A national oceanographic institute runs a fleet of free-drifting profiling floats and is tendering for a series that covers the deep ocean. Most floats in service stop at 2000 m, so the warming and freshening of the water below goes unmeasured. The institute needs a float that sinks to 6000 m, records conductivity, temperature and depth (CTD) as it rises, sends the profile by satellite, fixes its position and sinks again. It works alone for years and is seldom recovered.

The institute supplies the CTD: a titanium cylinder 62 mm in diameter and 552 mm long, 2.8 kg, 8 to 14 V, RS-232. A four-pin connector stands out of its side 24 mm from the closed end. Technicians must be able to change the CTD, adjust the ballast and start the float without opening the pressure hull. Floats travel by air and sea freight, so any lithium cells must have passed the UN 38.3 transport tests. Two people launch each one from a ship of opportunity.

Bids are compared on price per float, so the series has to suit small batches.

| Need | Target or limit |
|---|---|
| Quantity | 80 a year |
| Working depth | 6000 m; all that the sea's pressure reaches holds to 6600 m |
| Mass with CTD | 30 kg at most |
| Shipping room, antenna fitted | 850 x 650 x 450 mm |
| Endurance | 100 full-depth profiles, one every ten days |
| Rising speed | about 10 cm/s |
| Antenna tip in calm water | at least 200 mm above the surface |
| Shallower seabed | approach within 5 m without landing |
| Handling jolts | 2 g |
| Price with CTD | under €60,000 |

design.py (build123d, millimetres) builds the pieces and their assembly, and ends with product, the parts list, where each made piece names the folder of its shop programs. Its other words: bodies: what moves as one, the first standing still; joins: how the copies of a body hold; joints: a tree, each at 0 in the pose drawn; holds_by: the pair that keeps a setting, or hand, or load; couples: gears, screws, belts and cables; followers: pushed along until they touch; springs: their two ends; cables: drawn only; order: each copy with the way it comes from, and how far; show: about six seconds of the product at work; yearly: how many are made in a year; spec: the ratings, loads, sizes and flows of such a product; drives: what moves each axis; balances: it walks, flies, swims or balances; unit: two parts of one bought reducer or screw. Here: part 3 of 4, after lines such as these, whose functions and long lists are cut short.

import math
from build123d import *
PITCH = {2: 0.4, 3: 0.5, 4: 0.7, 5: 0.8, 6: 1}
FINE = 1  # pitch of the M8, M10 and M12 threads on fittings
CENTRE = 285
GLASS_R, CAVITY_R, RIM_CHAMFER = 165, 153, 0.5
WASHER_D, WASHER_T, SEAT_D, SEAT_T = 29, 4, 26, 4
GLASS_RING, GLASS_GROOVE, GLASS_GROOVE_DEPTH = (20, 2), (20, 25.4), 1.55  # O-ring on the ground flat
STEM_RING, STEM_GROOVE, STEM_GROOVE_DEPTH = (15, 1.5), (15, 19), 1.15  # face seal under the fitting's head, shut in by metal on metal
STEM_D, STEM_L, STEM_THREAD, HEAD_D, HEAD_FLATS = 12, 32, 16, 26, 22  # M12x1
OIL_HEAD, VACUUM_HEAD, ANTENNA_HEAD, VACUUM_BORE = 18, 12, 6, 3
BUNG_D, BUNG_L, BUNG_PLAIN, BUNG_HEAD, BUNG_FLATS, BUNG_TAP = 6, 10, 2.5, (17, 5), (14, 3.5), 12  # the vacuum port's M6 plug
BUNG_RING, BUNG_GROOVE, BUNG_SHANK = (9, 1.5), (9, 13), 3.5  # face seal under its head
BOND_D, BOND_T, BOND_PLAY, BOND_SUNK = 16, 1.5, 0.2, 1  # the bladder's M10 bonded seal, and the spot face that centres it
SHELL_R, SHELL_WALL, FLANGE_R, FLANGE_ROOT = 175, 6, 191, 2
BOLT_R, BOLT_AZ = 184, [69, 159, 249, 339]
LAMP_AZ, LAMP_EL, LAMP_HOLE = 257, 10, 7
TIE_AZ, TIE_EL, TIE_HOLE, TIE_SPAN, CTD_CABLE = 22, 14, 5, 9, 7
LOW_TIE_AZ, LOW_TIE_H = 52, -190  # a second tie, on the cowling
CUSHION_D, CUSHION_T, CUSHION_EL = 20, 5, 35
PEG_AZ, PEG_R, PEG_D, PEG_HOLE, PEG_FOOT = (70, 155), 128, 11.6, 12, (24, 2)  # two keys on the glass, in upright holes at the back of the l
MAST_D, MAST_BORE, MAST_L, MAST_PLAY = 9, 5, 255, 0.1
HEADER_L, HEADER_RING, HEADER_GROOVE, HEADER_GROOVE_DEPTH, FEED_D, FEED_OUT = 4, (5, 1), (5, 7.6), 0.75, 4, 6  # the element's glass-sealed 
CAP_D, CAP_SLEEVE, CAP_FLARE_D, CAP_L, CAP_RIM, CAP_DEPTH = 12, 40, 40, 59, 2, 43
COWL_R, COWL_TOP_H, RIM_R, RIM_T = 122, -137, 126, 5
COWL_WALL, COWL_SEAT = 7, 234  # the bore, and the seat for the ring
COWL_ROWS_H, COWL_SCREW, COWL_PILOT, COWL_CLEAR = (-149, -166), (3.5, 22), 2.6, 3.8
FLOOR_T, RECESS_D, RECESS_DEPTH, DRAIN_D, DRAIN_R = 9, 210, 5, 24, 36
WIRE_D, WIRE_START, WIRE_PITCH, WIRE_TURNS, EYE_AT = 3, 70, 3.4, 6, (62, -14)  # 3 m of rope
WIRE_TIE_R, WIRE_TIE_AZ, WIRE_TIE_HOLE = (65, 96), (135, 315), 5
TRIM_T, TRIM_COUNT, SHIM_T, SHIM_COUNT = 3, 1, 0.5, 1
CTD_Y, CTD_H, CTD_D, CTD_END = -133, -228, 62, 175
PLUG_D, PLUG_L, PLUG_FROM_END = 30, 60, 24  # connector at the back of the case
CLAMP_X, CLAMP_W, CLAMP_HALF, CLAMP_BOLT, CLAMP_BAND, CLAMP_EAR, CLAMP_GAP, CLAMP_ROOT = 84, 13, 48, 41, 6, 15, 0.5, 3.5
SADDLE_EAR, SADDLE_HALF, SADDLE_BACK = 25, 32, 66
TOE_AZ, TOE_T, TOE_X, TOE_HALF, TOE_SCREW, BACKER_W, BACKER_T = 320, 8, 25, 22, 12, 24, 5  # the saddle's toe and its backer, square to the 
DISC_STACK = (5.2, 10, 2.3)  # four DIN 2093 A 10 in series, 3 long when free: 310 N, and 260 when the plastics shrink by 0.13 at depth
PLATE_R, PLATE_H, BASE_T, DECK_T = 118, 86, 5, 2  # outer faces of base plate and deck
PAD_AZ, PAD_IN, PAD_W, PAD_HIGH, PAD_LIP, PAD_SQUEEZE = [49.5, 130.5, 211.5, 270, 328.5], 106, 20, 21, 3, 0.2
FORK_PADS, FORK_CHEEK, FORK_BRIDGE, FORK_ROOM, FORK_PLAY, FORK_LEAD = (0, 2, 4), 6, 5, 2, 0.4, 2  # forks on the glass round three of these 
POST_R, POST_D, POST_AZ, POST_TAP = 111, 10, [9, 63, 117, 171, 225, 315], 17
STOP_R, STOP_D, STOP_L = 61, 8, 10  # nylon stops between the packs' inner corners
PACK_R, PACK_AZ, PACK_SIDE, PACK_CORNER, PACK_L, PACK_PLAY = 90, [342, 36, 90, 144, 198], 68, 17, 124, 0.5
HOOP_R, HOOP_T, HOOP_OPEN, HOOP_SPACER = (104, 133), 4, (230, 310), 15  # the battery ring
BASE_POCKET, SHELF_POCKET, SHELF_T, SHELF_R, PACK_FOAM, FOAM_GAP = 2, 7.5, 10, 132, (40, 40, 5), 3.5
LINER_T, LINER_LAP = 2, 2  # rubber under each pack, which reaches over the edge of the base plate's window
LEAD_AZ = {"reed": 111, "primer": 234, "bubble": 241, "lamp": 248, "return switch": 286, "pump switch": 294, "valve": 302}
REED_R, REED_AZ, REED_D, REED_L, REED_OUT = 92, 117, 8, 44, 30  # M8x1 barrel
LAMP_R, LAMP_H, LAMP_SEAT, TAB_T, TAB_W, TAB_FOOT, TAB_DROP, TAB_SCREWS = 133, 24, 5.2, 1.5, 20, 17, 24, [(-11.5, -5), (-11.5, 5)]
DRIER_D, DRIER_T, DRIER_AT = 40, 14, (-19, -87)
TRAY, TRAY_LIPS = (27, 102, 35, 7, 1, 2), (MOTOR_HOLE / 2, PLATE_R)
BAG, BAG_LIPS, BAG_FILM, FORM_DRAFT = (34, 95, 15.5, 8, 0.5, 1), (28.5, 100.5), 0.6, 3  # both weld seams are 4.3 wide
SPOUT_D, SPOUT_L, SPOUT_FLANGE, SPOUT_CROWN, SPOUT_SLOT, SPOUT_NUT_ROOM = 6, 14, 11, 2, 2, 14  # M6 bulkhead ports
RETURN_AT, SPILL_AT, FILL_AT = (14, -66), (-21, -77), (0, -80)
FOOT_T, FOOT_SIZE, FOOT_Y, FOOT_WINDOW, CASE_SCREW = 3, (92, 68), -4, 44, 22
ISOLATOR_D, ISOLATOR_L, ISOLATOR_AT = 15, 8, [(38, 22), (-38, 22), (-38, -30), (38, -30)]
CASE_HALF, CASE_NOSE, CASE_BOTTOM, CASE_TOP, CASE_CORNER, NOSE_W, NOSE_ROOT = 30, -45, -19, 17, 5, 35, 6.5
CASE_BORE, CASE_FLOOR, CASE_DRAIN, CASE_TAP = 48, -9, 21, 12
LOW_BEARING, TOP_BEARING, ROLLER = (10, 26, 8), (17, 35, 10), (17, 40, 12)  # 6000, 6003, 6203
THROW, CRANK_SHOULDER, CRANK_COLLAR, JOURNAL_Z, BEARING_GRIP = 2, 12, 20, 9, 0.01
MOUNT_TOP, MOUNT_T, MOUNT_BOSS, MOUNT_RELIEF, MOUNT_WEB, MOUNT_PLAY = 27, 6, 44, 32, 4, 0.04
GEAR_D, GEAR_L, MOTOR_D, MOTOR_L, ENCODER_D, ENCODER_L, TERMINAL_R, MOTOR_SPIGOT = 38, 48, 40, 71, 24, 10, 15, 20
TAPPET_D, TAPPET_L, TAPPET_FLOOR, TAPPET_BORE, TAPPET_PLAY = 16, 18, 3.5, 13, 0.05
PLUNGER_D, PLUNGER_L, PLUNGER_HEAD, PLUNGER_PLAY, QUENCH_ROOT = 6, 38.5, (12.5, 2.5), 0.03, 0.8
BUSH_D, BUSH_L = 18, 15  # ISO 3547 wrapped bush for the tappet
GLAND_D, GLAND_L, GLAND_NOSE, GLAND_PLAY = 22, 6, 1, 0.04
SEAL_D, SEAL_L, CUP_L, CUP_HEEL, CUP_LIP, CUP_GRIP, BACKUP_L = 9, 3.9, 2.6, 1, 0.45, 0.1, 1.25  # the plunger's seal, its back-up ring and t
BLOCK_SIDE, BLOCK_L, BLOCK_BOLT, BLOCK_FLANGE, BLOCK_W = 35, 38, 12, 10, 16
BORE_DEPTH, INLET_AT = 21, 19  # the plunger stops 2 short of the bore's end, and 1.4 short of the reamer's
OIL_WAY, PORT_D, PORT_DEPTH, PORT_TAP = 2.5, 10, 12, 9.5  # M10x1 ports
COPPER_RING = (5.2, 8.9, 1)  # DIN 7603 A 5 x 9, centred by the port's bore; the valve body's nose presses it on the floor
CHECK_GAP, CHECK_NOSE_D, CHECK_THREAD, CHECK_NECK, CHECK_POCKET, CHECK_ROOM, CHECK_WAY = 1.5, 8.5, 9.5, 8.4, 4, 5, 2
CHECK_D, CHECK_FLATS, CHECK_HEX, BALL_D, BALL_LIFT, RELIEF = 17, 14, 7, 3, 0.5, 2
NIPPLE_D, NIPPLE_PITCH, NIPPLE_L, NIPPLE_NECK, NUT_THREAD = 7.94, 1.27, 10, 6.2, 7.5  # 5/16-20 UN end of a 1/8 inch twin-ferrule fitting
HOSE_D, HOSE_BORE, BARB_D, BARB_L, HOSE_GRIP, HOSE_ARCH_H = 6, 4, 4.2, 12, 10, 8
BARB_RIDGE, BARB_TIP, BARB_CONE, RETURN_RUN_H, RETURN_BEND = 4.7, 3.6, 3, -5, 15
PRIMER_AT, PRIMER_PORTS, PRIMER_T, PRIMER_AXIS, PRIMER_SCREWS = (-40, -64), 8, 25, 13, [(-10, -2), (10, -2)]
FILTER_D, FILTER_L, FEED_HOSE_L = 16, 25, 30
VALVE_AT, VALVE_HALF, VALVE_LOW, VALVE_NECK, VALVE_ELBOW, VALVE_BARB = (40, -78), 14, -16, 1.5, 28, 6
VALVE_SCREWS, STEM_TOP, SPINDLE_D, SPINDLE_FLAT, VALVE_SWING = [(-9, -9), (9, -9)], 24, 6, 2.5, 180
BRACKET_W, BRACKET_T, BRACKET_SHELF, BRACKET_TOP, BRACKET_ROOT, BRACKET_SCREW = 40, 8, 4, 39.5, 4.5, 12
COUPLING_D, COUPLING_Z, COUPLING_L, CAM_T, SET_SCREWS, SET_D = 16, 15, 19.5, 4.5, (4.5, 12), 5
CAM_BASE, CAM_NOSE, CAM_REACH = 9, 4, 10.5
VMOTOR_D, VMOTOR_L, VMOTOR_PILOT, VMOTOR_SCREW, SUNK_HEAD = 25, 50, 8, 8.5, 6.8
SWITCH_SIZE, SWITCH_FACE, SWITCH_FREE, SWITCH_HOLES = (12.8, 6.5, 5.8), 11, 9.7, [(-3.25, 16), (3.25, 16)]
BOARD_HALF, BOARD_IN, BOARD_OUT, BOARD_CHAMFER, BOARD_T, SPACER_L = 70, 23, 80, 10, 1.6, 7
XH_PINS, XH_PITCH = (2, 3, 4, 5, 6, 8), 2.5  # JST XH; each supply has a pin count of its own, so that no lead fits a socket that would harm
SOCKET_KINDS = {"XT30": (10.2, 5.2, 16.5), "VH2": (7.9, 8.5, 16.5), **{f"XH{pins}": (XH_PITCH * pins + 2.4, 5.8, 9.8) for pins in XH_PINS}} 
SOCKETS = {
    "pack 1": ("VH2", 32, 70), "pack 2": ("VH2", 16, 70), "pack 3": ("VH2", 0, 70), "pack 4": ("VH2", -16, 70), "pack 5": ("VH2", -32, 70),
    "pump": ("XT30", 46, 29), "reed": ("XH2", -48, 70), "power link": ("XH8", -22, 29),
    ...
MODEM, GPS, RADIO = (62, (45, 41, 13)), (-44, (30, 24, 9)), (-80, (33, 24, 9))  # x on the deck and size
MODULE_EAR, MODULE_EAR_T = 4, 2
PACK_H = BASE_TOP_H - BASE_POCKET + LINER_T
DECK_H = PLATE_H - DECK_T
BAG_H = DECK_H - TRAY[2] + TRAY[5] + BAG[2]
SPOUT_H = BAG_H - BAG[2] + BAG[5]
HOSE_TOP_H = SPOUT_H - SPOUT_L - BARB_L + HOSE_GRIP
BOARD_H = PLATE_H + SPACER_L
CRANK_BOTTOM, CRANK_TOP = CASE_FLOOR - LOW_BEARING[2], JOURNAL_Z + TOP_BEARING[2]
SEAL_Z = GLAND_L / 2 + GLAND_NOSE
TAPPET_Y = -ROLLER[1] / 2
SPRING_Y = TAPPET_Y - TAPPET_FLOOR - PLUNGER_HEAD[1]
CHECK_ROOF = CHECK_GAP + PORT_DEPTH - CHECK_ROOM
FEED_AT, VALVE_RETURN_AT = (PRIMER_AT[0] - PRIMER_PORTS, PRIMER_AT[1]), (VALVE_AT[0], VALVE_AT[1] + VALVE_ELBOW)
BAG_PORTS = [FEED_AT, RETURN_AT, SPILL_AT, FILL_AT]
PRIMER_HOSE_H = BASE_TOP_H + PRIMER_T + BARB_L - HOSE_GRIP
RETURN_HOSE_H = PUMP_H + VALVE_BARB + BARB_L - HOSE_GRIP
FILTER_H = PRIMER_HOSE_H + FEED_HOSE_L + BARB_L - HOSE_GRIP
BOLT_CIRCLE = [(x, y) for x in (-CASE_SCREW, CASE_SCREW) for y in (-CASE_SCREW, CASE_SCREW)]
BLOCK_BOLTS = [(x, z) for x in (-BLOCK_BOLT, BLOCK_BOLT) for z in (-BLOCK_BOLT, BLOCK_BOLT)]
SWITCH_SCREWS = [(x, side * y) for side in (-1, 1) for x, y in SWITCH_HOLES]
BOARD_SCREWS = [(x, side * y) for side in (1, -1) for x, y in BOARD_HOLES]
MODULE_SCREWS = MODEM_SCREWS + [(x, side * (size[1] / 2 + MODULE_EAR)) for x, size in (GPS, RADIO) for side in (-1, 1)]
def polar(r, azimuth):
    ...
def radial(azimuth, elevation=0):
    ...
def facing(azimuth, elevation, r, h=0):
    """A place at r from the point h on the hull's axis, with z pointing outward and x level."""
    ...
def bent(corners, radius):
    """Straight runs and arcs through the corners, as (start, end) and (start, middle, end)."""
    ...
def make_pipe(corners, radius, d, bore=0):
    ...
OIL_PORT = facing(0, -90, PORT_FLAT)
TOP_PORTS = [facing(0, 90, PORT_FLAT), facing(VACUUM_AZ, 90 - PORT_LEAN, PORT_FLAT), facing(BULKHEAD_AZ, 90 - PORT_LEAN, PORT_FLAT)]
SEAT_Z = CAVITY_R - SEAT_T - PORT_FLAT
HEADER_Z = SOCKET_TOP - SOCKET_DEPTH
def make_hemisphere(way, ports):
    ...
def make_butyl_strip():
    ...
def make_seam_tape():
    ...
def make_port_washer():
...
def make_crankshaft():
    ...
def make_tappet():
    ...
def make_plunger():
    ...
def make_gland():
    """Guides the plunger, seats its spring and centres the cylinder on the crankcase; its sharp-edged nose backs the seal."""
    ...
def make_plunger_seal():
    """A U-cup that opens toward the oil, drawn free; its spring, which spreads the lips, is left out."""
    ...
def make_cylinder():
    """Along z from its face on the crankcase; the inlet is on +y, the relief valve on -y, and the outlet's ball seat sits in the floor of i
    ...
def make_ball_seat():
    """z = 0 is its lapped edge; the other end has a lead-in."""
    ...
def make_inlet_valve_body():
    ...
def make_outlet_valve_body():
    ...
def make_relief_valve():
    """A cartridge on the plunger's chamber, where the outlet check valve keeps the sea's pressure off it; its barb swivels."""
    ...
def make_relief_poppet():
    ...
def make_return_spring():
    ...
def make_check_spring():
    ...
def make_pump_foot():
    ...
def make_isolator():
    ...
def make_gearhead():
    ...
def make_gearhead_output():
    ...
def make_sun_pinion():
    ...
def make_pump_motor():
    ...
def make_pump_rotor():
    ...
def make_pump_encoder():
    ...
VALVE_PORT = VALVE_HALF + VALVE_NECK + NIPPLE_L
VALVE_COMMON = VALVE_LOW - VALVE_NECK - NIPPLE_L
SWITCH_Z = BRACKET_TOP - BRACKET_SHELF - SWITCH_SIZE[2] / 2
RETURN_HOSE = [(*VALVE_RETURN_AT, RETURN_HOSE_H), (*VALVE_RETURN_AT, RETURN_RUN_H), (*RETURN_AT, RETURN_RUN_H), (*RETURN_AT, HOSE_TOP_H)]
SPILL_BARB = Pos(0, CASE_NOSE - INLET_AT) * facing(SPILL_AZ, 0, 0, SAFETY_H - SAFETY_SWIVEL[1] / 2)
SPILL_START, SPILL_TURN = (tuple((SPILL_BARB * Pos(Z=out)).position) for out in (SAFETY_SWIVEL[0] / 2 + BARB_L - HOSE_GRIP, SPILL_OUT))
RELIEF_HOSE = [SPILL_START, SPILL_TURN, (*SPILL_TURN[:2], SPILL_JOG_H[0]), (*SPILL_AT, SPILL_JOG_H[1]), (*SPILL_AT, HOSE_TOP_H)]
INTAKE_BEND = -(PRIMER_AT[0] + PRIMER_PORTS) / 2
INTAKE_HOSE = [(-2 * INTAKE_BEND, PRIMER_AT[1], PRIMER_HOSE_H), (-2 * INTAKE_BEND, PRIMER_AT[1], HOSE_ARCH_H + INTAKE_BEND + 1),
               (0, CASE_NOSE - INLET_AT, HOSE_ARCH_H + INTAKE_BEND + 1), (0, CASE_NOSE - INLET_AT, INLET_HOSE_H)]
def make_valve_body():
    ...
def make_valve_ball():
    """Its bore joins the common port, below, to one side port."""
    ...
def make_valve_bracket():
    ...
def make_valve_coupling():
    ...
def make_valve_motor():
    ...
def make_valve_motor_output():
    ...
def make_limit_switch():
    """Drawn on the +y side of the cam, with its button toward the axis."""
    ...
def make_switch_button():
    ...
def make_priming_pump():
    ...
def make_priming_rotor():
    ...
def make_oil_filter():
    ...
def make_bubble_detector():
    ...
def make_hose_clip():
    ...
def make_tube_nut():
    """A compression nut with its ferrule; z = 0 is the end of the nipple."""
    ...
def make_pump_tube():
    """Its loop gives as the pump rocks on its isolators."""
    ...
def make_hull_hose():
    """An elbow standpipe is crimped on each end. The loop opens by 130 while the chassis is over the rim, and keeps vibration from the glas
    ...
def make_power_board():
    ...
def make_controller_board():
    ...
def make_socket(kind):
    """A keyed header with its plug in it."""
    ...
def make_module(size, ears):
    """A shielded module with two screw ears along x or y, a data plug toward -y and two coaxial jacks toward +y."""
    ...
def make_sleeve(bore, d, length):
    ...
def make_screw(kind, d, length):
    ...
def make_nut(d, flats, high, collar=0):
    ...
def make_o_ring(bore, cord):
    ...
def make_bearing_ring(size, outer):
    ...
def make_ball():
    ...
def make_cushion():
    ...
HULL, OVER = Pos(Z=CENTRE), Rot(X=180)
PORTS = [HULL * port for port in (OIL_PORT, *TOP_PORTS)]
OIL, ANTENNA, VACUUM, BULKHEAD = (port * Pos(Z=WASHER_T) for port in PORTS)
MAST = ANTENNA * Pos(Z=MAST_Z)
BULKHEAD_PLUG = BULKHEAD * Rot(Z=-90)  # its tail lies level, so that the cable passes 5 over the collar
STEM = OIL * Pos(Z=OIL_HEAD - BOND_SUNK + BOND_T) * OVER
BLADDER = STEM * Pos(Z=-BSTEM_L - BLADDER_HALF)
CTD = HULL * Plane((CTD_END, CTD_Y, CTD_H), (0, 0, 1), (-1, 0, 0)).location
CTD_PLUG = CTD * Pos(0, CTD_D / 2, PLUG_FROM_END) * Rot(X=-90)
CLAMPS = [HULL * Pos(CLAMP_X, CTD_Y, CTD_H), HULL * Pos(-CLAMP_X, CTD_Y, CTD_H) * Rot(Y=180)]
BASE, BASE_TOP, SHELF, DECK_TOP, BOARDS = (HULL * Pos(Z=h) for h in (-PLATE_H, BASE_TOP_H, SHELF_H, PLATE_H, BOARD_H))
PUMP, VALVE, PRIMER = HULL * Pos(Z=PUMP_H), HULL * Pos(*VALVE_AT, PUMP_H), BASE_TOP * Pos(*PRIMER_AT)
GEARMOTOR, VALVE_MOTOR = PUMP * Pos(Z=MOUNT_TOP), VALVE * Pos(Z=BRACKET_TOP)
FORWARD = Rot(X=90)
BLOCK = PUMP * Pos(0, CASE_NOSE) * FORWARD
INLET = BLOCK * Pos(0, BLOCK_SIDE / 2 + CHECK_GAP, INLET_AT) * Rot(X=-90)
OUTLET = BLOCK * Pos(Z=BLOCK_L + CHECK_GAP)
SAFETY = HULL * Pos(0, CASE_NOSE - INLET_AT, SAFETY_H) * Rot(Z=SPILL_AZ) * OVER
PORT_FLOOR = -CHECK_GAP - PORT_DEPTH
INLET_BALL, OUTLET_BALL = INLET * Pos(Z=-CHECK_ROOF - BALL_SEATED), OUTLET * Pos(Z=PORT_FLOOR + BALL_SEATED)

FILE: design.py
CHECK_SPRINGS = [INLET * Pos(Z=PORT_FLOOR), OUTLET * Pos(Z=-CHECK_ROOF) * OVER]
BALL_SEATS = [INLET * Pos(Z=-CHECK_ROOF) * OVER, OUTLET * Pos(Z=PORT_FLOOR)]
BASE_PADS, DECK_PADS = ([HULL * Rot(Z=azimuth) * turn * Pos(PAD_IN, 0, PLATE_H) for azimuth in PAD_AZ] for turn in (OVER, Rot()))
SPOUTS = [HULL * Pos(x, y, SPOUT_H) for x, y in BAG_PORTS]
WASHER_M5, WASHER_M6, NUT_M6 = (5.3, 10, 1), (6.4, 12, 1.6), (6, 10, 5.2)
TOE_INSIDE, TOE_OUTSIDE = -COWL_WALL - BACKER_T - WASHER_M5[2], TOE_T + WASHER_M5[2]
TRIM, TRIM_INSIDE = HULL * TRIM_SEAT * Pos(Z=WASHER_M6[2] + NUT_M6[2]), math.sqrt(COWL_INSIDE**2 - WASHER_M6[1] ** 2) / 2 - COWL_R - WASHER_M6[2]
SWITCHES = [VALVE * Pos(Z=SWITCH_Z) * Rot(Z=turn) for turn in (180, 0)]
LAMP_TAB = SHELF * Rot(Z=LAMP_AZ) * Pos(LAMP_R, 0)
LAMP = HULL * facing(LAMP_AZ, 0, LAMP_R - TAB_T - 1, LAMP_H)
DETECTOR = HULL * Pos(*INTAKE_HOSE[-1][:2], HOSE_ARCH_H - 12)
TUBE_NUTS = [OIL * Pos(Z=-STEM_L - NIPPLE_L) * OVER, OUTLET * Pos(Z=CHECK_HEX + NIPPLE_L), VALVE * Pos(0, -VALVE_PORT) * FORWARD, VALVE * Pos(Z=VALVE_COMMON) * OVER]
FEED_HOSES = [PRIMER_HOSE_H, HOSE_TOP_H - FEED_HOSE_L]
CLIPS = [*[(*FEED_AT, h + dz) for h in FEED_HOSES for dz in (2, FEED_HOSE_L - 7)], (*VALVE_RETURN_AT, RETURN_HOSE_H + 2), (*RETURN_AT, HOSE_TOP_H - 7),
         *[(x, y, h + 2) for x, y, h in (INTAKE_HOSE[0], INTAKE_HOSE[-1])]]
CLIPS = [*map(Pos, CLIPS), Location(SPILL_START, SPILL_BARB.orientation) * Pos(Z=2) * Rot(Z=90), *[Pos(x, y, HOSE_TOP_H - 7) for x, y in (SPILL_AT, FILL_AT)]]


def sockets(kind):
    return [BOARDS * Pos(x, y, BOARD_T) for k, x, y in SOCKETS.values() if k == kind]


if __name__ == "__main__":
    port_washer, port_seat, port_nut = make_port_washer(), make_port_seat(), make_nut(STEM_D, 18, 6)
    glass_ring, stem_ring, copper_ring, cushion = make_o_ring(*GLASS_RING), make_o_ring(*STEM_RING), make_sleeve(*COPPER_RING), make_cushion()
    saddle, clamp, backer, wire_tie = make_ctd_saddle(), make_ctd_clamp(), make_clamp_backer(), make_wire_tie()
    cage_post, deck_post, pad, pack, foam, weight = make_cage_post(), make_deck_post(), make_chassis_pad(), make_battery_pack(), make_battery_pad(), make_trim_weight()
    isolator, ball, check_spring, switch, button = make_isolator(), make_ball(), make_check_spring(), make_limit_switch(), make_switch_button()
    spout, feed_hose, clip, tube_nut, spacer = make_reservoir_port(), make_sleeve(HOSE_BORE, HOSE_D, FEED_HOSE_L), make_hose_clip(), make_tube_nut(), make_sleeve(3.2, 6, SPACER_L)
    grommet, ring_spacer, pack_stop = make_grommet(), make_sleeve(5.3, POST_D, HOOP_SPACER), make_sleeve(4, STOP_D, STOP_L)

    deck_pad, deck_foam, shim, ball_seat = make_deck_pad(), make_deck_foam(), make_trim_shim(), make_ball_seat()
    shell_key, fork, liner, m5_washer, discs = make_shell_key(), make_chassis_fork(), make_battery_liner(), make_sleeve(*WASHER_M5), make_sleeve(*DISC_STACK)
    plugs = {kind: make_socket(kind) for kind in SOCKET_KINDS}
    m6_washer, plain_nut, m6_nut, m5_nut, m4_nut = make_sleeve(*WASHER_M6), make_nut(*NUT_M6), make_nut(*NUT_M6, 1.8), make_nut(5, 8, 4.7, 1.5), make_nut(4, 7, 3.2, 1.8)
    flange_bolt, cowl_screw, clamp_screw, trim_screw = make_screw("hex", 6, 30), make_screw("tapping", *COWL_SCREW), make_screw("cap", 6, 50), make_screw("button", 6, 40)
    m2x10, m3x8, m4x16, m4x20, m5x60 = (make_screw("cap", d, length) for d, length in ((2, 10), (3, 8), (4, 16), (4, 20), (5, 60)))
    b3x5, b3x12, b4x12, b5x16, b5x35 = (make_screw("button", d, length) for d, length in ((3, 5), (3, 12), (4, 12), (5, 16), (5, 35)))
    sunk_screw, set_screw = make_screw("sunk", 3, 8), make_screw("set", SET_D, 5)
    bolts = [HULL * Pos(*polar(BOLT_R, azimuth)) for azimuth in BOLT_AZ]
    assembly = Compound(children=[
        HULL * make_hemisphere(-1, [OIL_PORT]),  # Lower hemisphere-1
        HULL * make_hemisphere(1, TOP_PORTS),  # Upper hemisphere-1
        HULL * make_butyl_strip(),  # Butyl strip-1
        HULL * make_seam_tape(),  # Seam tape-1
        *[port * port_washer for port in PORTS],  # Port washer
        *[port * Pos(Z=GLASS_GROOVE_DEPTH / 2) * glass_ring for port in PORTS],  # Glass O-ring
        *[port * Pos(Z=WASHER_T - STEM_GROOVE_DEPTH / 2) * stem_ring for port in PORTS],  # Stem O-ring
        *[port * Pos(Z=SEAT_Z) * port_seat for port in PORTS],  # Port seat
        *[port * Pos(Z=SEAT_Z) * OVER * port_nut for port in PORTS],  # Port nut
        OIL * make_oil_fitting(),  # Oil fitting-1
        VACUUM * make_vacuum_port(),  # Vacuum port-1
        VACUUM * Pos(Z=VACUUM_HEAD - STEM_GROOVE_DEPTH / 2) * make_o_ring(*BUNG_RING),  # Plug O-ring-1
        VACUUM * Pos(Z=VACUUM_HEAD) * make_vacuum_plug(),  # Vacuum plug-1
        BULKHEAD * make_bulkhead(),  # Bulkhead connector-1
        BULKHEAD_PLUG * make_bulkhead_plug(),  # Bulkhead plug-1
        ANTENNA * make_antenna_base(),  # Antenna base-1
        ANTENNA * make_antenna_element(),  # Antenna element-1
        ANTENNA * Pos(Z=HEADER_Z + HEADER_GROOVE_DEPTH / 2) * make_o_ring(*HEADER_RING),  # Header O-ring-1
        ANTENNA * Pos(Z=-STEM_L) * OVER * make_nut(FEED_D, 7, 3.2),  # Feed nut-1
        MAST * make_antenna_mast(),  # Antenna mast-1
        MAST * Pos(Z=MAST_L - CAP_DEPTH) * make_antenna_cap(),  # Antenna cap-1
        *[HULL * facing(azimuth, way * CUSHION_EL, GLASS_R) * OVER * cushion for way in (-1, 1) for azimuth in (20, 110, 200, 290)],  # Shell cushion
        *[HULL * Rot(Z=azimuth) * Pos(PEG_R, 0) * shell_key for azimuth in PEG_AZ],  # Shell key
        HULL * make_upper_shell(),  # Upper shell-1
        HULL * make_lower_shell(),  # Lower shell-1
        *[place * Pos(Z=-SHELL_WALL - 1.6) * OVER * flange_bolt for place in bolts],  # Flange bolt
        *[place * Pos(Z=z) * m6_washer for z in (-SHELL_WALL - 1.6, SHELL_WALL) for place in bolts],  # Flange washer
        *[place * Pos(Z=SHELL_WALL + 1.6) * m6_nut for place in bolts],  # Flange nut
        HULL * TIE * make_cable_tie(),  # Cable tie-1
        HULL * make_cowling(),  # Cowling-1
        HULL * LOW_TIE * make_tie(COWL_WALL),  # Cowling tie-1
        HULL * make_cowling_ring(),  # Cowling ring-1
        make_cowling_floor(),  # Cowling floor-1
        *[HULL * place * cowl_screw for place in COWL_SCREWS],  # Cowling screw
        Pos(Z=RECESS_DEPTH - WIRE_D / 2) * make_bottom_wire(),  # Bottom wire-1
        Pos(*EYE_AT, RECESS_DEPTH - 2) * OVER * b5x16,  # Eye screw-1
        Pos(*EYE_AT, FLOOR_T) * m5_nut,  # Eye nut-1
        *[Rot(Z=azimuth - 90) * Pos(0, sum(WIRE_TIE_R) / 2, (FLOOR_T + RECESS_DEPTH - WIRE_D) / 2) * wire_tie for azimuth in WIRE_TIE_AZ],  # Wire tie
        *[HULL * place * Pos(Z=TRIM_INSIDE) * OVER * trim_screw for place in TRIM_STUDS],  # Trim screw
        *[HULL * place * Pos(Z=z) * m6_washer for z in (TRIM_INSIDE, 0) for place in TRIM_STUDS],  # Trim washer
        *[HULL * place * Pos(Z=WASHER_M6[2]) * plain_nut for place in TRIM_STUDS],  # Stud nut
        *[TRIM * Pos(Z=k * SHIM_T) * shim for k in range(SHIM_COUNT)],  # Trim shim
        *[TRIM * Pos(Z=SHIM_COUNT * SHIM_T + k * TRIM_T) * weight for k in range(TRIM_COUNT)],  # Trim weight
        *[TRIM * Pos(x, y, SHIM_COUNT * SHIM_T + TRIM_COUNT * TRIM_T) * m6_nut for x, y in TRIM_HOLES],  # Trim nut
        *[place * saddle for place in CLAMPS],  # CTD saddle
        *[place * clamp for place in CLAMPS],  # CTD clamp
        *[HULL * seat * Pos(Z=-COWL_WALL) * backer for seat in TOE_SEATS],  # Clamp backer
        *[HULL * Pos(x, CTD_Y - CLAMP_GAP - CLAMP_EAR, h) * FORWARD * clamp_screw for x, h in CLAMP_BOLTS],  # Clamp screw
        *[HULL * Pos(x, CTD_Y + CLAMP_GAP + SADDLE_EAR, h) * Rot(X=-90) * m6_nut for x, h in CLAMP_BOLTS],  # Clamp nut
        *[HULL * place * Pos(Z=TOE_INSIDE) * OVER * b5x35 for place in SADDLE_SCREWS],  # Saddle screw
        *[HULL * place * Pos(Z=z) * m5_washer for z in (TOE_INSIDE, TOE_T) for place in SADDLE_SCREWS],  # Saddle washer
        *[HULL * place * Pos(Z=TOE_OUTSIDE) * discs for place in SADDLE_SCREWS],  # Saddle discs
        *[HULL * place * Pos(Z=TOE_OUTSIDE + DISC_STACK[2]) * m5_nut for place in SADDLE_SCREWS],  # Saddle nut
        CTD * make_ctd_case(),  # CTD case-1
        CTD * make_ctd_nose(),  # CTD nose-1
        CTD * make_ctd_guard(),  # CTD guard-1
        CTD * make_ctd_cell(),  # CTD cell-1
        CTD * make_ctd_flow_tube(),  # CTD flow tube-1
        CTD_PLUG * make_ctd_plug(),  # CTD plug-1
        STEM * make_bladder_stem(),  # Bladder stem-1
        BLADDER * make_bladder_top(),  # Bladder top-1
        BLADDER * OVER * make_bladder_bottom(),  # Bladder bottom-1
        BLADDER * make_bladder_seam(),  # Bladder seam-1
        BLADDER * OVER * Pos(Z=BUTTON_Z) * make_bladder_button(),  # Bladder button-1
        STEM * make_sleeve(10.3, BOND_D, BOND_T),  # Bonded seal-1
        BASE * make_base_plate(),  # Base plate-1
        *[place * pad for place in BASE_PADS],  # Chassis pad
        *[BASE_PADS[k] * fork for k in FORK_PADS],  # Chassis fork
        *[place * deck_pad for place in DECK_PADS],  # Deck pad
        *[place * PAD_FACE * deck_foam for place in DECK_PADS],  # Deck foam
        *[BASE_TOP * Pos(x, y) * pack_stop for x, y in STOPS],  # Pack stop
        *[BASE * Pos(x, y) * OVER * b4x12 for x, y in STOPS],  # Stop screw
        *[BASE_TOP * Pos(x, y) * ring_spacer for x, y in POSTS],  # Ring spacer
        BASE_TOP * Pos(Z=HOOP_SPACER) * make_battery_ring(),  # Battery ring-1
        *[BASE_TOP * Pos(x, y, HOOP_SPACER + HOOP_T) * cage_post for x, y in POSTS],  # Cage post
        *[BASE * Pos(x, y) * OVER * b5x35 for x, y in POSTS],  # Post screw
        BASE * Pos(*DRIER_AT) * OVER * make_desiccant(),  # Desiccant-1
        BASE * Pos(*DRIER_AT, -DRIER_T) * OVER * m4x20,  # Desiccant screw-1
        BASE * Pos(*polar(REED_R, REED_AZ)) * make_reed_switch(),  # Reed switch-1
        *[HULL * place * Pos(Z=PACK_H - LINER_T) * liner for place in PACKS],  # Battery liner
        *[HULL * place * Pos(Z=PACK_H) * pack for place in PACKS],  # Battery pack
        *[HULL * place * Pos(-8, 0, PACK_H + PACK_L) * foam for place in PACKS],  # Battery pad
        SHELF * make_battery_plate(),  # Battery plate-1
        LAMP_TAB * make_lamp_bracket(),  # Lamp bracket-1
        LAMP * make_lamp(),  # Status lamp-1
        *[SHELF * Pos(x, y, -TAB_T) * OVER * m3x8 for x, y in LAMP_SCREWS],  # Lamp screw
        *[SHELF * Pos(x, y, SHELF_T) * deck_post for x, y in POSTS],  # Deck post
        HULL * Pos(Z=DECK_H) * make_reservoir_tray(),  # Reservoir tray-1
        HULL * Pos(Z=BAG_H) * make_reservoir_bottom(),  # Reservoir bottom-1
        HULL * Pos(Z=BAG_H) * make_reservoir_top(),  # Reservoir top-1
        *[place * spout for place in SPOUTS],  # Reservoir port
        *[place * Pos(Z=-BAG[5] - TRAY[5]) * OVER * plain_nut for place in SPOUTS],  # Reservoir nut
        HULL * Pos(*FILL_AT, HOSE_TOP_H) * OVER * make_fill_cap(),  # Fill cap-1
        HULL * Pos(Z=DECK_H) * make_deck(),  # Deck-1
        *[DECK_TOP * Pos(x, y) * m5x60 for x, y in POSTS],  # Deck screw
        *[DECK_TOP * place * grommet for place in LEAD_WAYS],  # Grommet
        *[BASE_TOP * Pos(x, y) * isolator for x, y in ISOLATOR_AT],  # Isolator
        *[BASE_TOP * Pos(x, y, ISOLATOR_L + FOOT_T) * m4_nut for x, y in ISOLATOR_AT],  # Isolator nut
        BASE_TOP * Pos(Z=ISOLATOR_L) * make_pump_foot(),  # Pump foot-1
        *[BASE_TOP * Pos(x, y, ISOLATOR_L) * OVER * b4x12 for x, y in BOLT_CIRCLE],  # Foot screw
        PUMP * make_crankcase(),  # Crankcase-1
        PUMP * make_motor_flange(),  # Motor flange-1
        *[PUMP * Pos(x, y, CASE_TOP + MOUNT_T) * m4x16 for x, y in BOLT_CIRCLE],  # Motor flange screw
        *[GEARMOTOR * Pos(x, y, -MOUNT_WEB) * OVER * m3x8 for x, y in GEAR_SCREWS],  # Gearhead screw
        GEARMOTOR * make_gearhead(),  # Gearhead-1
        GEARMOTOR * make_gearhead_output(),  # Gearhead output-1
        GEARMOTOR * Pos(Z=34.5) * make_sun_pinion(),  # Sun pinion-1
        GEARMOTOR * make_pump_motor(),  # Pump motor-1
        GEARMOTOR * make_pump_rotor(),  # Pump rotor-1
        GEARMOTOR * make_pump_encoder(),  # Pump encoder-1
        PUMP * make_crankshaft(),  # Crankshaft-1
        PUMP * Pos(Z=CRANK_BOTTOM) * make_bearing_ring(LOW_BEARING, False),  # Lower bearing inner-1
        PUMP * Pos(Z=CRANK_BOTTOM) * make_bearing_ring(LOW_BEARING, True),  # Lower bearing outer-1
        PUMP * Pos(Z=JOURNAL_Z) * make_bearing_ring(TOP_BEARING, False),  # Upper bearing inner-1
        PUMP * Pos(Z=JOURNAL_Z) * make_bearing_ring(TOP_BEARING, True),  # Upper bearing outer-1
        PUMP * Pos(THROW, 0, -ROLLER[2] / 2) * make_bearing_ring(ROLLER, False),  # Roller inner-1
        PUMP * Pos(THROW, 0, -ROLLER[2] / 2) * make_bearing_ring(ROLLER, True),  # Roller outer-1
        PUMP * Pos(0, -CASE_BORE / 2) * FORWARD * make_sleeve(TAPPET_D, BUSH_D, BUSH_L),  # Tappet bush-1
        PUMP * Pos(0, TAPPET_Y) * FORWARD * make_tappet(),  # Tappet-1
        PUMP * Pos(0, TAPPET_Y - TAPPET_FLOOR) * FORWARD * make_plunger(),  # Plunger-1
        PUMP * Pos(0, SPRING_Y) * FORWARD * make_return_spring(),  # Return spring-1
        BLOCK * Pos(Z=-GLAND_L / 2) * make_gland(),  # Gland-1
        BLOCK * Pos(Z=SEAL_Z) * make_sleeve(PLUNGER_D, SEAL_D, BACKUP_L),  # Back-up ring-1
        BLOCK * Pos(Z=SEAL_Z + BACKUP_L) * make_plunger_seal(),  # Plunger seal-1
        BLOCK * make_cylinder(),  # Cylinder-1
        *[BLOCK * Pos(x, y, BLOCK_FLANGE) * m4x20 for x, y in BLOCK_BOLTS],  # Cylinder screw
        INLET * make_inlet_valve_body(),  # Inlet valve body-1
        OUTLET * make_outlet_valve_body(),  # Outlet valve body-1
        SAFETY * make_relief_valve(),  # Relief valve-1
        SAFETY * make_relief_poppet(),  # Relief poppet-1
        *[place * Pos(Z=PORT_FLOOR) * copper_ring for place in (INLET, OUTLET, SAFETY)],  # Copper ring
        *[place * ball_seat for place in BALL_SEATS],  # Ball seat
        *[place * ball for place in (INLET_BALL, OUTLET_BALL)],  # Check ball
        *[place * check_spring for place in CHECK_SPRINGS],  # Check spring
        VALVE * make_valve_bracket(),  # Valve bracket-1
        *[BASE * Pos(x, y) * OVER * m4x16 for x, y in BRACKET_SCREWS],  # Bracket screw
        VALVE * make_valve_body(),  # Valve body-1
        VALVE * make_valve_ball(),  # Valve ball-1
        *[VALVE * Pos(VALVE_HALF + BRACKET_T, y, z) * Rot(Y=90) * m4x16 for y, z in VALVE_SCREWS],  # Valve screw
        VALVE * Pos(Z=COUPLING_Z) * make_valve_coupling(),  # Valve coupling-1
        *[VALVE * facing(180, 0, SPINDLE_FLAT + 5, COUPLING_Z + z) * set_screw for z in SET_SCREWS],  # Set screw
        VALVE_MOTOR * make_valve_motor(),  # Valve motor-1
        VALVE_MOTOR * make_valve_motor_output(),  # Valve motor output-1
        *[VALVE_MOTOR * Pos(0, y, -BRACKET_SHELF) * OVER * sunk_screw for y in (-VMOTOR_SCREW, VMOTOR_SCREW)],  # Valve motor screw
        *[place * switch for place in SWITCHES],  # Limit switch
        *[place * Pos(0, y) * Rot(X=-90) * button for place, y in zip(SWITCHES, (CAM_REACH, SWITCH_FREE))],  # Switch button
        *[VALVE * Pos(x, y, SWITCH_Z - SWITCH_SIZE[2] / 2) * OVER * m2x10 for x, y in SWITCH_SCREWS],  # Switch screw
        PRIMER * make_priming_pump(),  # Priming pump-1
        PRIMER * Pos(Z=PRIMER_AXIS) * FORWARD * make_priming_rotor(),  # Priming rotor-1
        *[BASE * Pos(x, y) * OVER * b3x12 for x, y in BASE_CLEAR[3]],  # Priming pump screw
        PUMP * make_pump_tube(),  # Pump tube-1
        HULL * make_hull_hose(),  # Hull hose-1
        *[place * tube_nut for place in TUBE_NUTS],  # Tube nut
        HULL * Pos(*FEED_AT, FILTER_H) * make_oil_filter(),  # Oil filter-1
        *[HULL * Pos(*FEED_AT, h) * feed_hose for h in FEED_HOSES],  # Feed hose
        HULL * make_pipe(RETURN_HOSE, RETURN_BEND, HOSE_D, HOSE_BORE),  # Return hose-1
        HULL * make_pipe(INTAKE_HOSE, INTAKE_BEND - 1, HOSE_D, HOSE_BORE),  # Intake hose-1
        HULL * make_pipe(RELIEF_HOSE, RETURN_BEND, HOSE_D, HOSE_BORE),  # Relief hose-1
        *[HULL * place * clip for place in CLIPS],  # Hose clip
        DETECTOR * make_bubble_detector(),  # Bubble detector-1
        BOARDS * make_power_board(),  # Power board-1
        BOARDS * make_controller_board(),  # Controller board-1
        *[DECK_TOP * Pos(x, y) * spacer for x, y in BOARD_SCREWS],  # Board spacer
        *[BOARDS * Pos(x, y, BOARD_T) * b3x12 for x, y in BOARD_SCREWS],  # Board screw
        *[place * plugs["XT30"] for place in sockets("XT30")],  # Connector XT30
        *[place * plugs["VH2"] for place in sockets("VH2")],  # Connector VH2
        *[place * plugs["XH2"] for place in sockets("XH2")],  # Connector XH2
        *[place * plugs["XH3"] for place in sockets("XH3")],  # Connector XH3
        *[place * plugs["XH4"] for place in sockets("XH4")],  # Connector XH4
        *[place * plugs["XH5"] for place in sockets("XH5")],  # Connector XH5
        *[place * plugs["XH6"] for place in sockets("XH6")],  # Connector XH6
        *[place * plugs["XH8"] for place in sockets("XH8")],  # Connector XH8
        DECK_TOP * Pos(MODEM[0], 0) * make_module(MODEM[1], (1, 0, 0)),  # Satellite modem-1
        DECK_TOP * Pos(GPS[0], 0) * make_module(GPS[1], (0, 1, 0)),  # GPS receiver-1
        DECK_TOP * Pos(RADIO[0], 0) * make_module(RADIO[1], (0, 1, 0)),  # Serial radio-1
        *[DECK_TOP * Pos(x, y, MODULE_EAR_T) * b3x5 for x, y in MODULE_SCREWS],  # Module screw
    ])


# ---------------------------------------------------------------- the product
def at(place, x=0, y=0, z=0):
    return list((place * Pos(x, y, z)).position)


def along(place, way=1):
    return list(place.z_axis.direction * way)


def copies(name, *numbers):
    return [f"{name}-{n}" for n in (range(1, numbers[0] + 1) if len(numbers) == 1 else range(numbers[0], numbers[1] + 1))]


def made(name, material, finish, **more):
    return {name: {"folder": name.lower().replace(" ", "_"), "material": material, "finish": finish, **more}}


def bought(name, what, finish=None, material=None, grams=None, **more):
    words = {"finish": finish, "material": material, "grams": grams}
    return {name: {"bought": what, **{word: value for word, value in words.items() if value}, **more}}


def stainless(name, what):
    return bought(name, what, "stainless steel", "stainless steel 316")


def thread(male, d, start, end):
    return {"male": male, "d": d, "pitch": {**PITCH, NIPPLE_D: NIPPLE_PITCH}.get(d, FINE), "from": list(start), "to": list(end)}


def put(names, way=None, travel=None, **more):
    return {"put": [names] if isinstance(names, str) else names, **({"from": list(way), "travel": travel} if way else {}), **more}


def group(name, *steps):
    return {"group": name, "steps": list(steps)}


ABOVE, BELOW, FRONT, BACK, LEFT, RIGHT = (0, 0, 1), (0, 0, -1), (0, -1, 0), (0, 1, 0), (-1, 0, 0), (1, 0, 0)
ORANGE, BLACK, PALE = "#e8641a plastic", "black plastic", "#dfe6e4 plastic"
CTD_UNIT = "deep-ocean CTD, 7000 m, 8 to 14 V 20 mA, RS-232"
GEAR_UNIT = "planetary gearbox 38 mm, 14:1, 6 N m"
PUMP_UNIT = "brushed DC motor 15 V 100 W, 40 mm, 5600 rpm, 0.18 N m at 7 A, with encoder"
VALVE_UNIT = "three-way ball valve 690 bar, 1/8 inch, with PEEK seats and stem O-ring"
SAFETY_UNIT = "cartridge relief valve M10x1, set to 660 bar within 2%, with PEEK seat and swivel 4 mm barb"
VMOTOR_UNIT = "planetary DC gear motor 15 V 5 W, 25 mm, 370:1, 3 N m"
PRIMER_UNIT = "micro gear pump 15 V 3 W with brushed motor and 3 bar bypass valve"
SWITCH_UNIT = "subminiature limit switch 30 V 0.1 A"
STEM_THREADS = [thread(True, STEM_D, (0, 0, -STEM_L), (0, 0, STEM_THREAD - STEM_L))]
CHECK_THREADS = [thread(True, PORT_D, (0, 0, -CHECK_THREAD), (0, 0, -RELIEF))]
CTD_PARTS = ["CTD case-1", "CTD nose-1", "CTD guard-1", "CTD cell-1", "CTD flow tube-1"]

SOCKET_COPY = {name: f"Connector {kind}-{[n for n in SOCKETS if SOCKETS[n][0] == kind].index(name) + 1}" for name, (kind, x, y) in SOCKETS.items()}
SOCKET_BOARD = {name: "Power board-1" if y > 0 else "Controller board-1" for name, (kind, x, y) in SOCKETS.items()}


def feedthrough(n, fitting, travel=40):
    out, inward = along(PORTS[n - 1]), along(PORTS[n - 1], -1)
    return [put(f"Glass O-ring-{n}", out, 10), put(f"Port washer-{n}", out, 10), put(f"Stem O-ring-{n}", out, 10), put(fitting, out, travel),
            put(f"Port seat-{n}", inward, 30), put(f"Port nut-{n}", inward, 30)]


def saddle_bolt(n, place):
    out, inward = along(place), along(place, -1)
    return [put(f"Saddle washer-{n}", inward, 10), put(f"Saddle screw-{n}", inward, 40),
            *[put(name, out, 15) for name in (f"Saddle washer-{n + len(SADDLE_SCREWS)}", f"Saddle discs-{n}", f"Saddle nut-{n}")]]


def cable(d, finish, *corners):
    """A cable through corners given from the sphere's centre, bent at 3.3 diameters."""
    runs, through = bent(corners, 3.3 * d), []
    for k, run in enumerate(runs):
        edge = Edge.make_line(*run) if len(run) == 2 else Edge.make_three_point_arc(*run)
        for t in (0, 1) if k == len(runs) - 1 else (0,):
            through.append(["hull", list(edge @ t + Vector(0, 0, CENTRE)), list(edge % t)])
    return {"d": d, "finish": finish, "through": through}


def plugged(name, d, lift=0, pin=0):
    """The last two corners of a lead: over its socket, and down into the plug."""
    kind, x, y = SOCKETS[name]
    top = BOARD_H + BOARD_T + SOCKET_KINDS[kind][2]
    return [(x + pin, y, top + 3.4 * d + lift), (x + pin, y, top)]


def riser(name, azimuth, d, finish, *start, lift=0, pin=0):
    """A lead from below that climbs through the decks and leans in under the glass to its socket."""
    end = plugged(name, d, lift)
    corners = [*start, (*polar(POST_R, azimuth), PLATE_H + 6), (*polar(POST_R + PLATE_H + 6 - end[0][2], azimuth), end[0][2]), *end]
    return cable(d, finish, *[Vector(corner) + Vector(pin, 0) for corner in corners])


def under(name, h):
    return (*polar(POST_R, LEAD_AZ[name]), h)


def hop(name, d, finish, start, lift=0, pin=0):
    """A lead from a part on the deck, up, across and down to its socket."""
    end = plugged(name, d, lift, pin)
    return cable(d, finish, start, (*start[:2], end[0][2]), *end)


def slack(h, *corners):
    """A loop under the glass, long enough to lift the upper hemisphere."""
    return [(x, y, h) for x, y in corners]


def from_hull(place, x=0, y=0, z=0):
    return tuple(at(HULL.inverse() * place, x, y, z))


def on_module(module, x, y):
    return module[0] + x, y, PLATE_H + module[1][2] + 3


def ctd_cable():
    """Straight out of its plug and over the collar, then down the back of the shell, round the flange and the cowling to the CTD."""
    tied, skin, low = SHELL_R + CTD_CABLE / 2 + 0.6, SHELL_R + CTD_CABLE / 2 + 2, COWL_R + CTD_CABLE + 2
    start, crown, plug = from_hull(BULKHEAD_PLUG, 0, -18, 27), from_hull(BULKHEAD_PLUG, 0, -94, 27), from_hull(CTD_PLUG, z=PLUG_L)
    points = [(*polar(124, 35), 140), *[radial(azimuth, elevation) * skin for azimuth, elevation in ((35, 40), (29, 26))], radial(TIE_AZ, TIE_EL) * tied,
              (*polar(178, 19), 33), (*polar(198, 11), 15), (*polar(198, 8), -2), (*polar(185, 8), -24), (*polar(176, 14), -39),
              *[radial(azimuth, elevation) * skin for azimuth, elevation in ((30, -16), (43, -28), (52, -40))],
              (*polar(low, 55), -150), (*polar(low - 3, LOW_TIE_AZ), LOW_TIE_H + 16),
              *[(*polar(COWL_R + CTD_CABLE / 2, LOW_TIE_AZ), LOW_TIE_H + dz) for dz in (3, -3)], (*polar(low, LOW_TIE_AZ - 3), CTD_H + 14), (*polar(low + 4, 38), CTD_H - 4), (*polar(low + 16, 18), CTD_H - 6), (plug[0] - 1, plug[1] + 36, CTD_H - 1), plug]
    points = [Vector(p) for p in points]
    ways = [(b - a).normalized() for a, b in zip(points, points[1:])]
    ways = [*[(a + b).normalized() for a, b in zip(ways, ways[1:])], Vector(FRONT)]
    lead = cable(CTD_CABLE, "black rubber", start, crown, points[0])
    lead["through"] += [["hull", list(p + Vector(0, 0, CENTRE)), list(way)] for p, way in zip(points[1:], ways)]
    return lead


MOTOR_END = GEAR_L + MOTOR_L
SWITCH_BACK = SWITCH_FACE + SWITCH_SIZE[1] + 3
VMOTOR_LEAD = Vector(*VALVE_AT, 30) + (Vector(under("valve", 30)) - Vector(*VALVE_AT, 30)).normalized() * (VMOTOR_D - 0.6) / 2

product = {
    "name": "Deep-ocean profiling float, 6000 m",
    "yearly": 80,
    "balances": True,
    "pieces": {
        **made("Upper shell", "LDPE", ORANGE), **made("Lower shell", "LDPE", ORANGE),
        **made("Cowling", "HDPE", BLACK), **made("Cowling ring", "HDPE", BLACK), **made("Cowling floor", "HDPE", BLACK),
        **made("CTD saddle", "acetal (POM)", PALE), **made("CTD clamp", "acetal (POM)", PALE), **made("Clamp backer", "acetal (POM)", PALE),
        **made("Port washer", "titanium grade 2", "titanium"), **made("Port seat", "acetal (POM)", PALE),
        **made("Oil fitting", "titanium grade 2", "titanium", threads=STEM_THREADS + [
            thread(True, NIPPLE_D, (0, 0, -STEM_L - NIPPLE_L), (0, 0, -STEM_L - RELIEF)), thread(False, PORT_D, (0, 0, OIL_HEAD - BOND_SUNK), (0, 0, OIL_HEAD - BOND_SUNK - PORT_TAP))]),
        **made("Vacuum port", "titanium grade 2", "titanium", threads=STEM_THREADS + [thread(False, BUNG_D, (0, 0, VACUUM_HEAD - BUNG_SHANK), (0, 0, VACUUM_HEAD - BUNG_TAP))]),
        **made("Vacuum plug", "titanium grade 2", "titanium", threads=[thread(True, BUNG_D, (0, 0, -BUNG_L), (0, 0, -BUNG_PLAIN))]),
        **made("Antenna base", "titanium grade 2", "titanium"),
        **made("Antenna mast", "phenolic laminate", "#1e2a2e plastic"),
        **made("Antenna cap", "PVC", "#1e2a2e plastic"),
        **made("Bladder stem", "titanium grade 2", "titanium", threads=[thread(True, PORT_D, (0, 0, RELIEF), (0, 0, CHECK_THREAD))]),
        **made("Bladder top", "rubber NBR", "black rubber"), **made("Bladder bottom", "rubber NBR", "black rubber"), **made("Bladder seam", "rubber NBR", "black rubber"),
        **made("Bladder button", "stainless steel 316", "stainless steel"), **made("Shell key", "rubber NBR", "black rubber"),
        **made("Base plate", "aluminium 6061-T6", "aluminium"), **made("Battery plate", "HDPE", "white plastic"), **made("Deck", "aluminium 5052-H32", "aluminium"),
        **made("Battery ring", "acetal (POM)", PALE), **made("Cage post", "aluminium 6061-T6", "aluminium"), **made("Deck post", "aluminium 6061-T6", "aluminium"),
        **made("Chassis pad", "rubber NBR", "black rubber"), **made("Deck pad", "rubber NBR", "black rubber"),
        **made("Chassis fork", "rubber NBR", "black rubber"), **made("Battery liner", "rubber NBR", "black rubber"),
        **made("Deck foam", "foam", "dark grey foam"), **made("Battery pad", "foam", "dark grey foam"),
        **made("Trim weight", "stainless steel 316", "stainless steel"), **made("Trim shim", "stainless steel 316", "stainless steel"), **made("Lamp bracket", "aluminium 5052-H32", "aluminium"),
        **made("Reservoir tray", "PP", "white plastic"), **made("Reservoir top", "TPU", "#e0c070 plastic"), **made("Reservoir bottom", "TPU", "#e0c070 plastic"),
        **made("Pump foot", "aluminium 5052-H32", "aluminium"), **made("Crankcase", "aluminium 7075-T6", "aluminium"), **made("Motor flange", "aluminium 7075-T6", "aluminium"),
        **made("Crankshaft", "alloy steel 42CrMo4", "steel"), **made("Tappet", "bearing steel 100Cr6", "steel"), **made("Plunger", "bearing steel 100Cr6", "steel"),
        **made("Gland", "phosphor bronze", "bronze"),
        **made("Cylinder", "alloy steel 42CrMo4", "steel", threads=[
            thread(False, PORT_D, (0, 0, BLOCK_L), (0, 0, BLOCK_L - PORT_TAP)),
            *[thread(False, PORT_D, (0, side * BLOCK_SIDE / 2, INLET_AT), (0, side * (BLOCK_SIDE / 2 - PORT_TAP), INLET_AT)) for side in (1, -1)]]),
        **made("Inlet valve body", "alloy steel 42CrMo4", "steel", threads=CHECK_THREADS),
        **made("Outlet valve body", "alloy steel 42CrMo4", "steel", threads=CHECK_THREADS + [thread(True, NIPPLE_D, (0, 0, CHECK_HEX + RELIEF), (0, 0, CHECK_HEX + NIPPLE_L))]),
        **made("Return spring", "spring steel", "steel"), **made("Check spring", "stainless steel 304", "stainless steel"),
        **made("Valve bracket", "aluminium 6061-T6", "aluminium"), **made("Valve coupling", "stainless steel 303", "stainless steel"),
        **made("Pump tube", "stainless steel 316", "stainless steel"),
        **made("Power board", "FR4", "green"), **made("Controller board", "FR4", "green"),

        **bought("Lower hemisphere", "borosilicate glass hemisphere 330 x 12, 7000 m, one ground port", "clear", "glass", 4250),
        **bought("Upper hemisphere", "borosilicate glass hemisphere 330 x 12, 7000 m, three ground ports", "clear", "glass", 4240),
        **bought("Butyl strip", "butyl sealing strip", "black rubber", "rubber", 35), **bought("Seam tape", "vinyl tape 50 mm", BLACK, "PVC", 40, flexible=True),
        **bought("Glass O-ring", "ORING 20x2", material="rubber NBR"), **bought("Stem O-ring", "ORING 15x1.5", material="rubber NBR"),
        **bought("Plunger seal", "spring-energised UHMW-PE plunger seal 6 x 9 x 2.6, 1000 bar", "white plastic", "HDPE", 0.1, flexible=True),
        **bought("Back-up ring", "PEEK back-up ring 6 x 9 x 1.25", "#c8b490 plastic", "PEEK", 0.1),
        **bought("Ball seat", "hardened and lapped seat 4 x 2 x 2.5 for a 3 mm ball, 1000 bar", "steel", "stainless steel 420", 0.2),
        **bought("Copper ring", "sealing ring DIN 7603 A 5 x 9, soft copper", "copper", "copper", 0.4),
        **bought("Tappet bush", "PTFE-lined wrapped bush 16 x 18 x 15", "bronze", "phosphor bronze", 6),
        **bought("Bonded seal", "bonded seal M10, stainless steel and NBR", "stainless steel", "stainless steel 316", 1.2),
        **bought("Plug O-ring", "ORING 9x1.5", material="rubber NBR"), **bought("Header O-ring", "ORING 5x1", material="rubber NBR"),
        **bought("Bulkhead connector", "titanium bulkhead connector, four pins, 700 bar, M12x1 stem", "titanium", "titanium grade 2", 32, threads=STEM_THREADS),
        **bought("Bulkhead plug", "moulded right-angle underwater plug, four pins", "black rubber", "rubber CR", 15),
        **bought("CTD plug", "moulded underwater plug, four pins, with locking sleeve", "black rubber", "rubber CR", 40),
        **bought("Antenna element", "coaxial dipole 1.6 GHz on a glass-sealed 700 bar header, with 50 ohm M4 feed and jack", "copper", "copper", 22,
                 threads=[thread(True, FEED_D, (0, 0, -STEM_L - FEED_OUT), (0, 0, 2 - STEM_L))]),
        **bought("Shell cushion", "FOOT 20x5"), **bought("Cable tie", "cable tie 3.4 x 100", BLACK, "PA6", 0.5, flexible=True),
        **bought("Cowling tie", "cable tie 3.4 x 100, cut off", BLACK, "PA6", 0.3, flexible=True),
        **bought("Wire tie", "water-soluble cable tie", "white plastic", "PA6", 0.3, flexible=True),
        **bought("Bottom wire", "stainless wire rope 3 mm x 3 m with swaged eye", "stainless steel", "stainless steel 316", 115),
        **bought("CTD case", CTD_UNIT, "stainless steel", "titanium grade 2", 2150), **bought("CTD nose", CTD_UNIT, "#c8dcd2 plastic", "titanium grade 2", 350),
        **bought("CTD guard", CTD_UNIT, "#9cc83a paint", "titanium grade 2", 170), **bought("CTD cell", CTD_UNIT, "#2c4058 plastic", "acetal (POM)", 105),
        **bought("CTD flow tube", CTD_UNIT, "clear", "PVC", 25),
        **bought("Battery pack", "hybrid lithium battery pack 15 V 1.8 MJ, four DD cells, with protection and thermistor", "#e8c020 plastic", "PVC", 960),
        **bought("Grommet", "split rubber grommet for a 7 mm hole in a 4 mm wall", "black rubber", "rubber NBR", 0.3),
        **bought("Desiccant", "silica gel cartridge 40 x 14", "white plastic", "PP", 16),
        **bought("Reed switch", "reed switch 30 V 0.5 A in an M8x1 barrel", BLACK, "PA6", 5, threads=[thread(True, REED_D, (0, 0, 0), (0, 0, REED_L - REED_OUT))]),
        **bought("Status lamp", "LED 5", "red plastic"),
        **bought("Reservoir port", "weld-in polyurethane bulkhead port M6 with slotted crown, 4 mm barb", "#e0c070 plastic", "TPU", 0.8, threads=[thread(True, SPOUT_D, (0, 0, -SPOUT_L), (0, 0, -BAG[5]))]),
        **bought("Reservoir nut", "ISO4032 M6", "white plastic", "PA6"),
        **bought("Fill cap", "rubber cap for a 4 mm barb", "black rubber", "rubber NBR", 0.3),
        **bought("Isolator", "rubber bobbin mount 15 x 8, M4 studs", "black rubber", "steel C45", 6,
                 threads=[thread(True, 4, (0, 0, -BASE_T), (0, 0, 0)), thread(True, 4, (0, 0, ISOLATOR_L), (0, 0, ISOLATOR_L + 10))]),
        **bought("Gearhead", GEAR_UNIT, "steel", "steel C45", 145,
                 threads=[thread(False, MOTOR_SPIGOT, (0, 0, GEAR_L), (0, 0, GEAR_L - 6)), *[thread(False, 3, (x, y, 0), (x, y, 6)) for x, y in GEAR_SCREWS]]),
        **bought("Gearhead output", GEAR_UNIT, "steel", "steel C45", 72), **bought("Sun pinion", GEAR_UNIT, "steel", "steel C45", 3),
        **bought("Pump motor", PUMP_UNIT, "blackened steel", "steel C45", 385, threads=[thread(True, MOTOR_SPIGOT, (0, 0, GEAR_L - 4), (0, 0, GEAR_L))]),
        **bought("Pump rotor", PUMP_UNIT, "copper", "copper", 95), **bought("Pump encoder", PUMP_UNIT, BLACK, "PA6", 10),
        **bought("Lower bearing inner", "BEARING 6000"), **bought("Lower bearing outer", "BEARING 6000"),
        **bought("Upper bearing inner", "BEARING 6003"), **bought("Upper bearing outer", "BEARING 6003"),
        **bought("Roller inner", "BEARING 6203"), **bought("Roller outer", "BEARING 6203"), **bought("Check ball", "BALL 3"),
        **bought("Valve body", VALVE_UNIT, "stainless steel", "stainless steel 316", 185, threads=[
            thread(True, NIPPLE_D, (0, -VALVE_PORT, 0), (0, NIPPLE_L - VALVE_PORT, 0)), thread(True, NIPPLE_D, (0, 0, VALVE_COMMON), (0, 0, VALVE_COMMON + NIPPLE_L)),
            *[thread(False, 4, (VALVE_HALF, y, z), (VALVE_HALF - 10, y, z)) for y, z in VALVE_SCREWS]]),
        **bought("Valve ball", VALVE_UNIT, "stainless steel", "stainless steel 316", 11),
        **bought("Relief valve", SAFETY_UNIT, "stainless steel", "stainless steel 316", 28, threads=CHECK_THREADS),
        **bought("Relief poppet", SAFETY_UNIT, "stainless steel", "stainless steel 420", 0.9),
        **bought("Valve motor", VMOTOR_UNIT, "steel", "steel C45", 95, threads=[thread(False, 3, (0, y, 0), (0, y, 6)) for y in (-VMOTOR_SCREW, VMOTOR_SCREW)]),
        **bought("Valve motor output", VMOTOR_UNIT, "steel", "steel C45", 18),
        **bought("Limit switch", SWITCH_UNIT, BLACK, "PA6", 0.6), **bought("Switch button", SWITCH_UNIT, "red plastic", "PA6", 0.02),
        **bought("Priming pump", PRIMER_UNIT, "grey plastic", "PPS-GF40", 55, threads=[thread(False, 3, (x, y, 0), (x, y, 8)) for x, y in PRIMER_SCREWS]),
        **bought("Priming rotor", PRIMER_UNIT, "copper", "steel C45", 15),
        **bought("Oil filter", "in-line oil filter 25 micron, 4 mm barbs", "clear", "PA6", 5),
        **bought("Bubble detector", "clip-on optical bubble detector 3.3 V for 6 mm hose", BLACK, "PA6", 3),
        **bought("Feed hose", "oil hose 4 x 6", "black rubber", "rubber NBR", 0.6, tube=HOSE_D),
        **bought("Return hose", "oil hose 4 x 6, long", "black rubber", "rubber NBR", 1.8, tube=HOSE_D),
        **bought("Relief hose", "oil hose 4 x 6, longest", "black rubber", "rubber NBR", 2.5, tube=HOSE_D),
        **bought("Intake hose", "clear oil hose 4 x 6", "clear", "TPU", 2.6, tube=HOSE_D),
        **bought("Hose clip", "spring band hose clip 6 mm", "stainless steel", "stainless steel 304", 0.6),
        **bought("Hull hose", "aramid-braided microbore hose DN2, 800 bar, bend radius 20, with crimped 1/8 inch elbow standpipes", BLACK, "PA6", 24, flexible=True),
        **bought("Tube nut", "compression nut with twin ferrule, 1/8 inch tube, 5/16-20 UN", "stainless steel", "stainless steel 316", 6, threads=[thread(False, NIPPLE_D, (0, 0, -NUT_THREAD), (0, 0, 0))]),
        **bought("Connector XT30", "XT30 header and plug, 2 pins, 15 A, 30 A peak", "#e8c020 plastic", "PA6", 2),
        **bought("Connector VH2", "JST VH header and plug, 2 pins, 10 A", "white plastic", "PA6", 1.2),
        **{name: piece for pins in XH_PINS for name, piece in bought(f"Connector XH{pins}", f"JST XH header and plug, {pins} pins, 3 A", "white plastic", "PA6", pins / 4).items()},
        **bought("Satellite modem", "Iridium short-burst modem 5 V, 1 W mean and 1.5 A in bursts, with GPS pass-through", "aluminium", "aluminium 6061-T6", 30),
        **bought("GPS receiver", "GPS receiver module 3.3 V 0.1 W", "steel", "steel DC01", 12),
        **bought("Serial radio", "2.4 GHz serial radio module 3.3 V 0.15 W", "blue plastic", "ABS", 10),
        **bought("Board spacer", "nylon spacer 3.2 x 6 x 7", "white plastic", "PA6", 0.15),
        **bought("Ring spacer", "aluminium spacer 5.3 x 10 x 15", "aluminium", "aluminium 6061-T6", 2.3),
        **bought("Pack stop", "round nylon standoff 8 x 10, M4 through", "white plastic", "PA6", 0.4, threads=[thread(False, 4, (0, 0, 0), (0, 0, STOP_L))]),
        # Screws that go into metal without a lock nut get threadlocker.
        **stainless("Port nut", "ISO4035 M12x1"), **stainless("Feed nut", "ISO4032 M4"), **stainless("Flange bolt", "ISO4017 M6x30"),
        **stainless("Flange washer", "ISO7089 M6"), **stainless("Flange nut", "ISO7040 M6"), **stainless("Cowling screw", "TAPPING 3.5x22"),
        **stainless("Eye screw", "ISO7380 M5x16"), **stainless("Eye nut", "ISO7040 M5"), **stainless("Clamp screw", "ISO4762 M6x50"), **stainless("Clamp nut", "ISO7040 M6"),
        **stainless("Saddle screw", "ISO7380 M5x35"), **stainless("Saddle washer", "ISO7089 M5"), **stainless("Saddle nut", "ISO7040 M5"),
        **bought("Saddle discs", "stack of four stainless disc springs DIN 2093 A 10", "stainless steel", "stainless steel 316", 0.9),
        **stainless("Post screw", "ISO7380 M5x35"), **stainless("Deck screw", "ISO4762 M5x60"), **stainless("Stop screw", "ISO7380 M4x12"),
        **stainless("Trim screw", "ISO7380 M6x40"), **stainless("Trim washer", "ISO7089 M6"), **stainless("Stud nut", "ISO4032 M6"), **stainless("Trim nut", "ISO7040 M6"),
        **stainless("Desiccant screw", "ISO4762 M4x20"), **stainless("Lamp screw", "ISO4762 M3x8"), **stainless("Isolator nut", "ISO10511 M4"),
        **stainless("Foot screw", "ISO7380 M4x12"), **stainless("Motor flange screw", "ISO4762 M4x16"), **stainless("Gearhead screw", "ISO4762 M3x8"),
        **bought("Cylinder screw", "ISO4762 M4x20"), **stainless("Bracket screw", "ISO4762 M4x16"), **stainless("Valve screw", "ISO4762 M4x16"),
        **bought("Set screw", "ISO4026 M5x5"), **stainless("Valve motor screw", "ISO10642 M3x8"), **stainless("Switch screw", "ISO4762 M2x10"),
        **stainless("Priming pump screw", "ISO7380 M3x12"), **stainless("Board screw", "ISO7380 M3x12"), **stainless("Module screw", "ISO7380 M3x5"),
    },
    "bodies": {
        "hull": [],
        "crank": ["Crankshaft-1", "Gearhead output-1", "Lower bearing inner-1", "Upper bearing inner-1", "Roller inner-1"],
        "pump rotor": ["Pump rotor-1", "Sun pinion-1"], "roller": ["Roller outer-1"], "plunger": ["Tappet-1", "Plunger-1"],
        "inlet ball": ["Check ball-1"], "outlet ball": ["Check ball-2"], "relief poppet": ["Relief poppet-1"],
        "valve spindle": ["Valve ball-1", "Valve coupling-1", "Valve motor output-1", *copies("Set screw", 2)],
        "pump button": ["Switch button-1"], "return button": ["Switch button-2"], "priming rotor": ["Priming rotor-1"],
    },
    "joins": [
        # The vacuum holds the hemispheres together with 2.3 kN; butyl and tape only seal the seam, and peel off
        *[[wrap, glass, "glue"] for wrap in ("Butyl strip-1", "Seam tape-1") for glass in ("Lower hemisphere-1", "Upper hemisphere-1")],
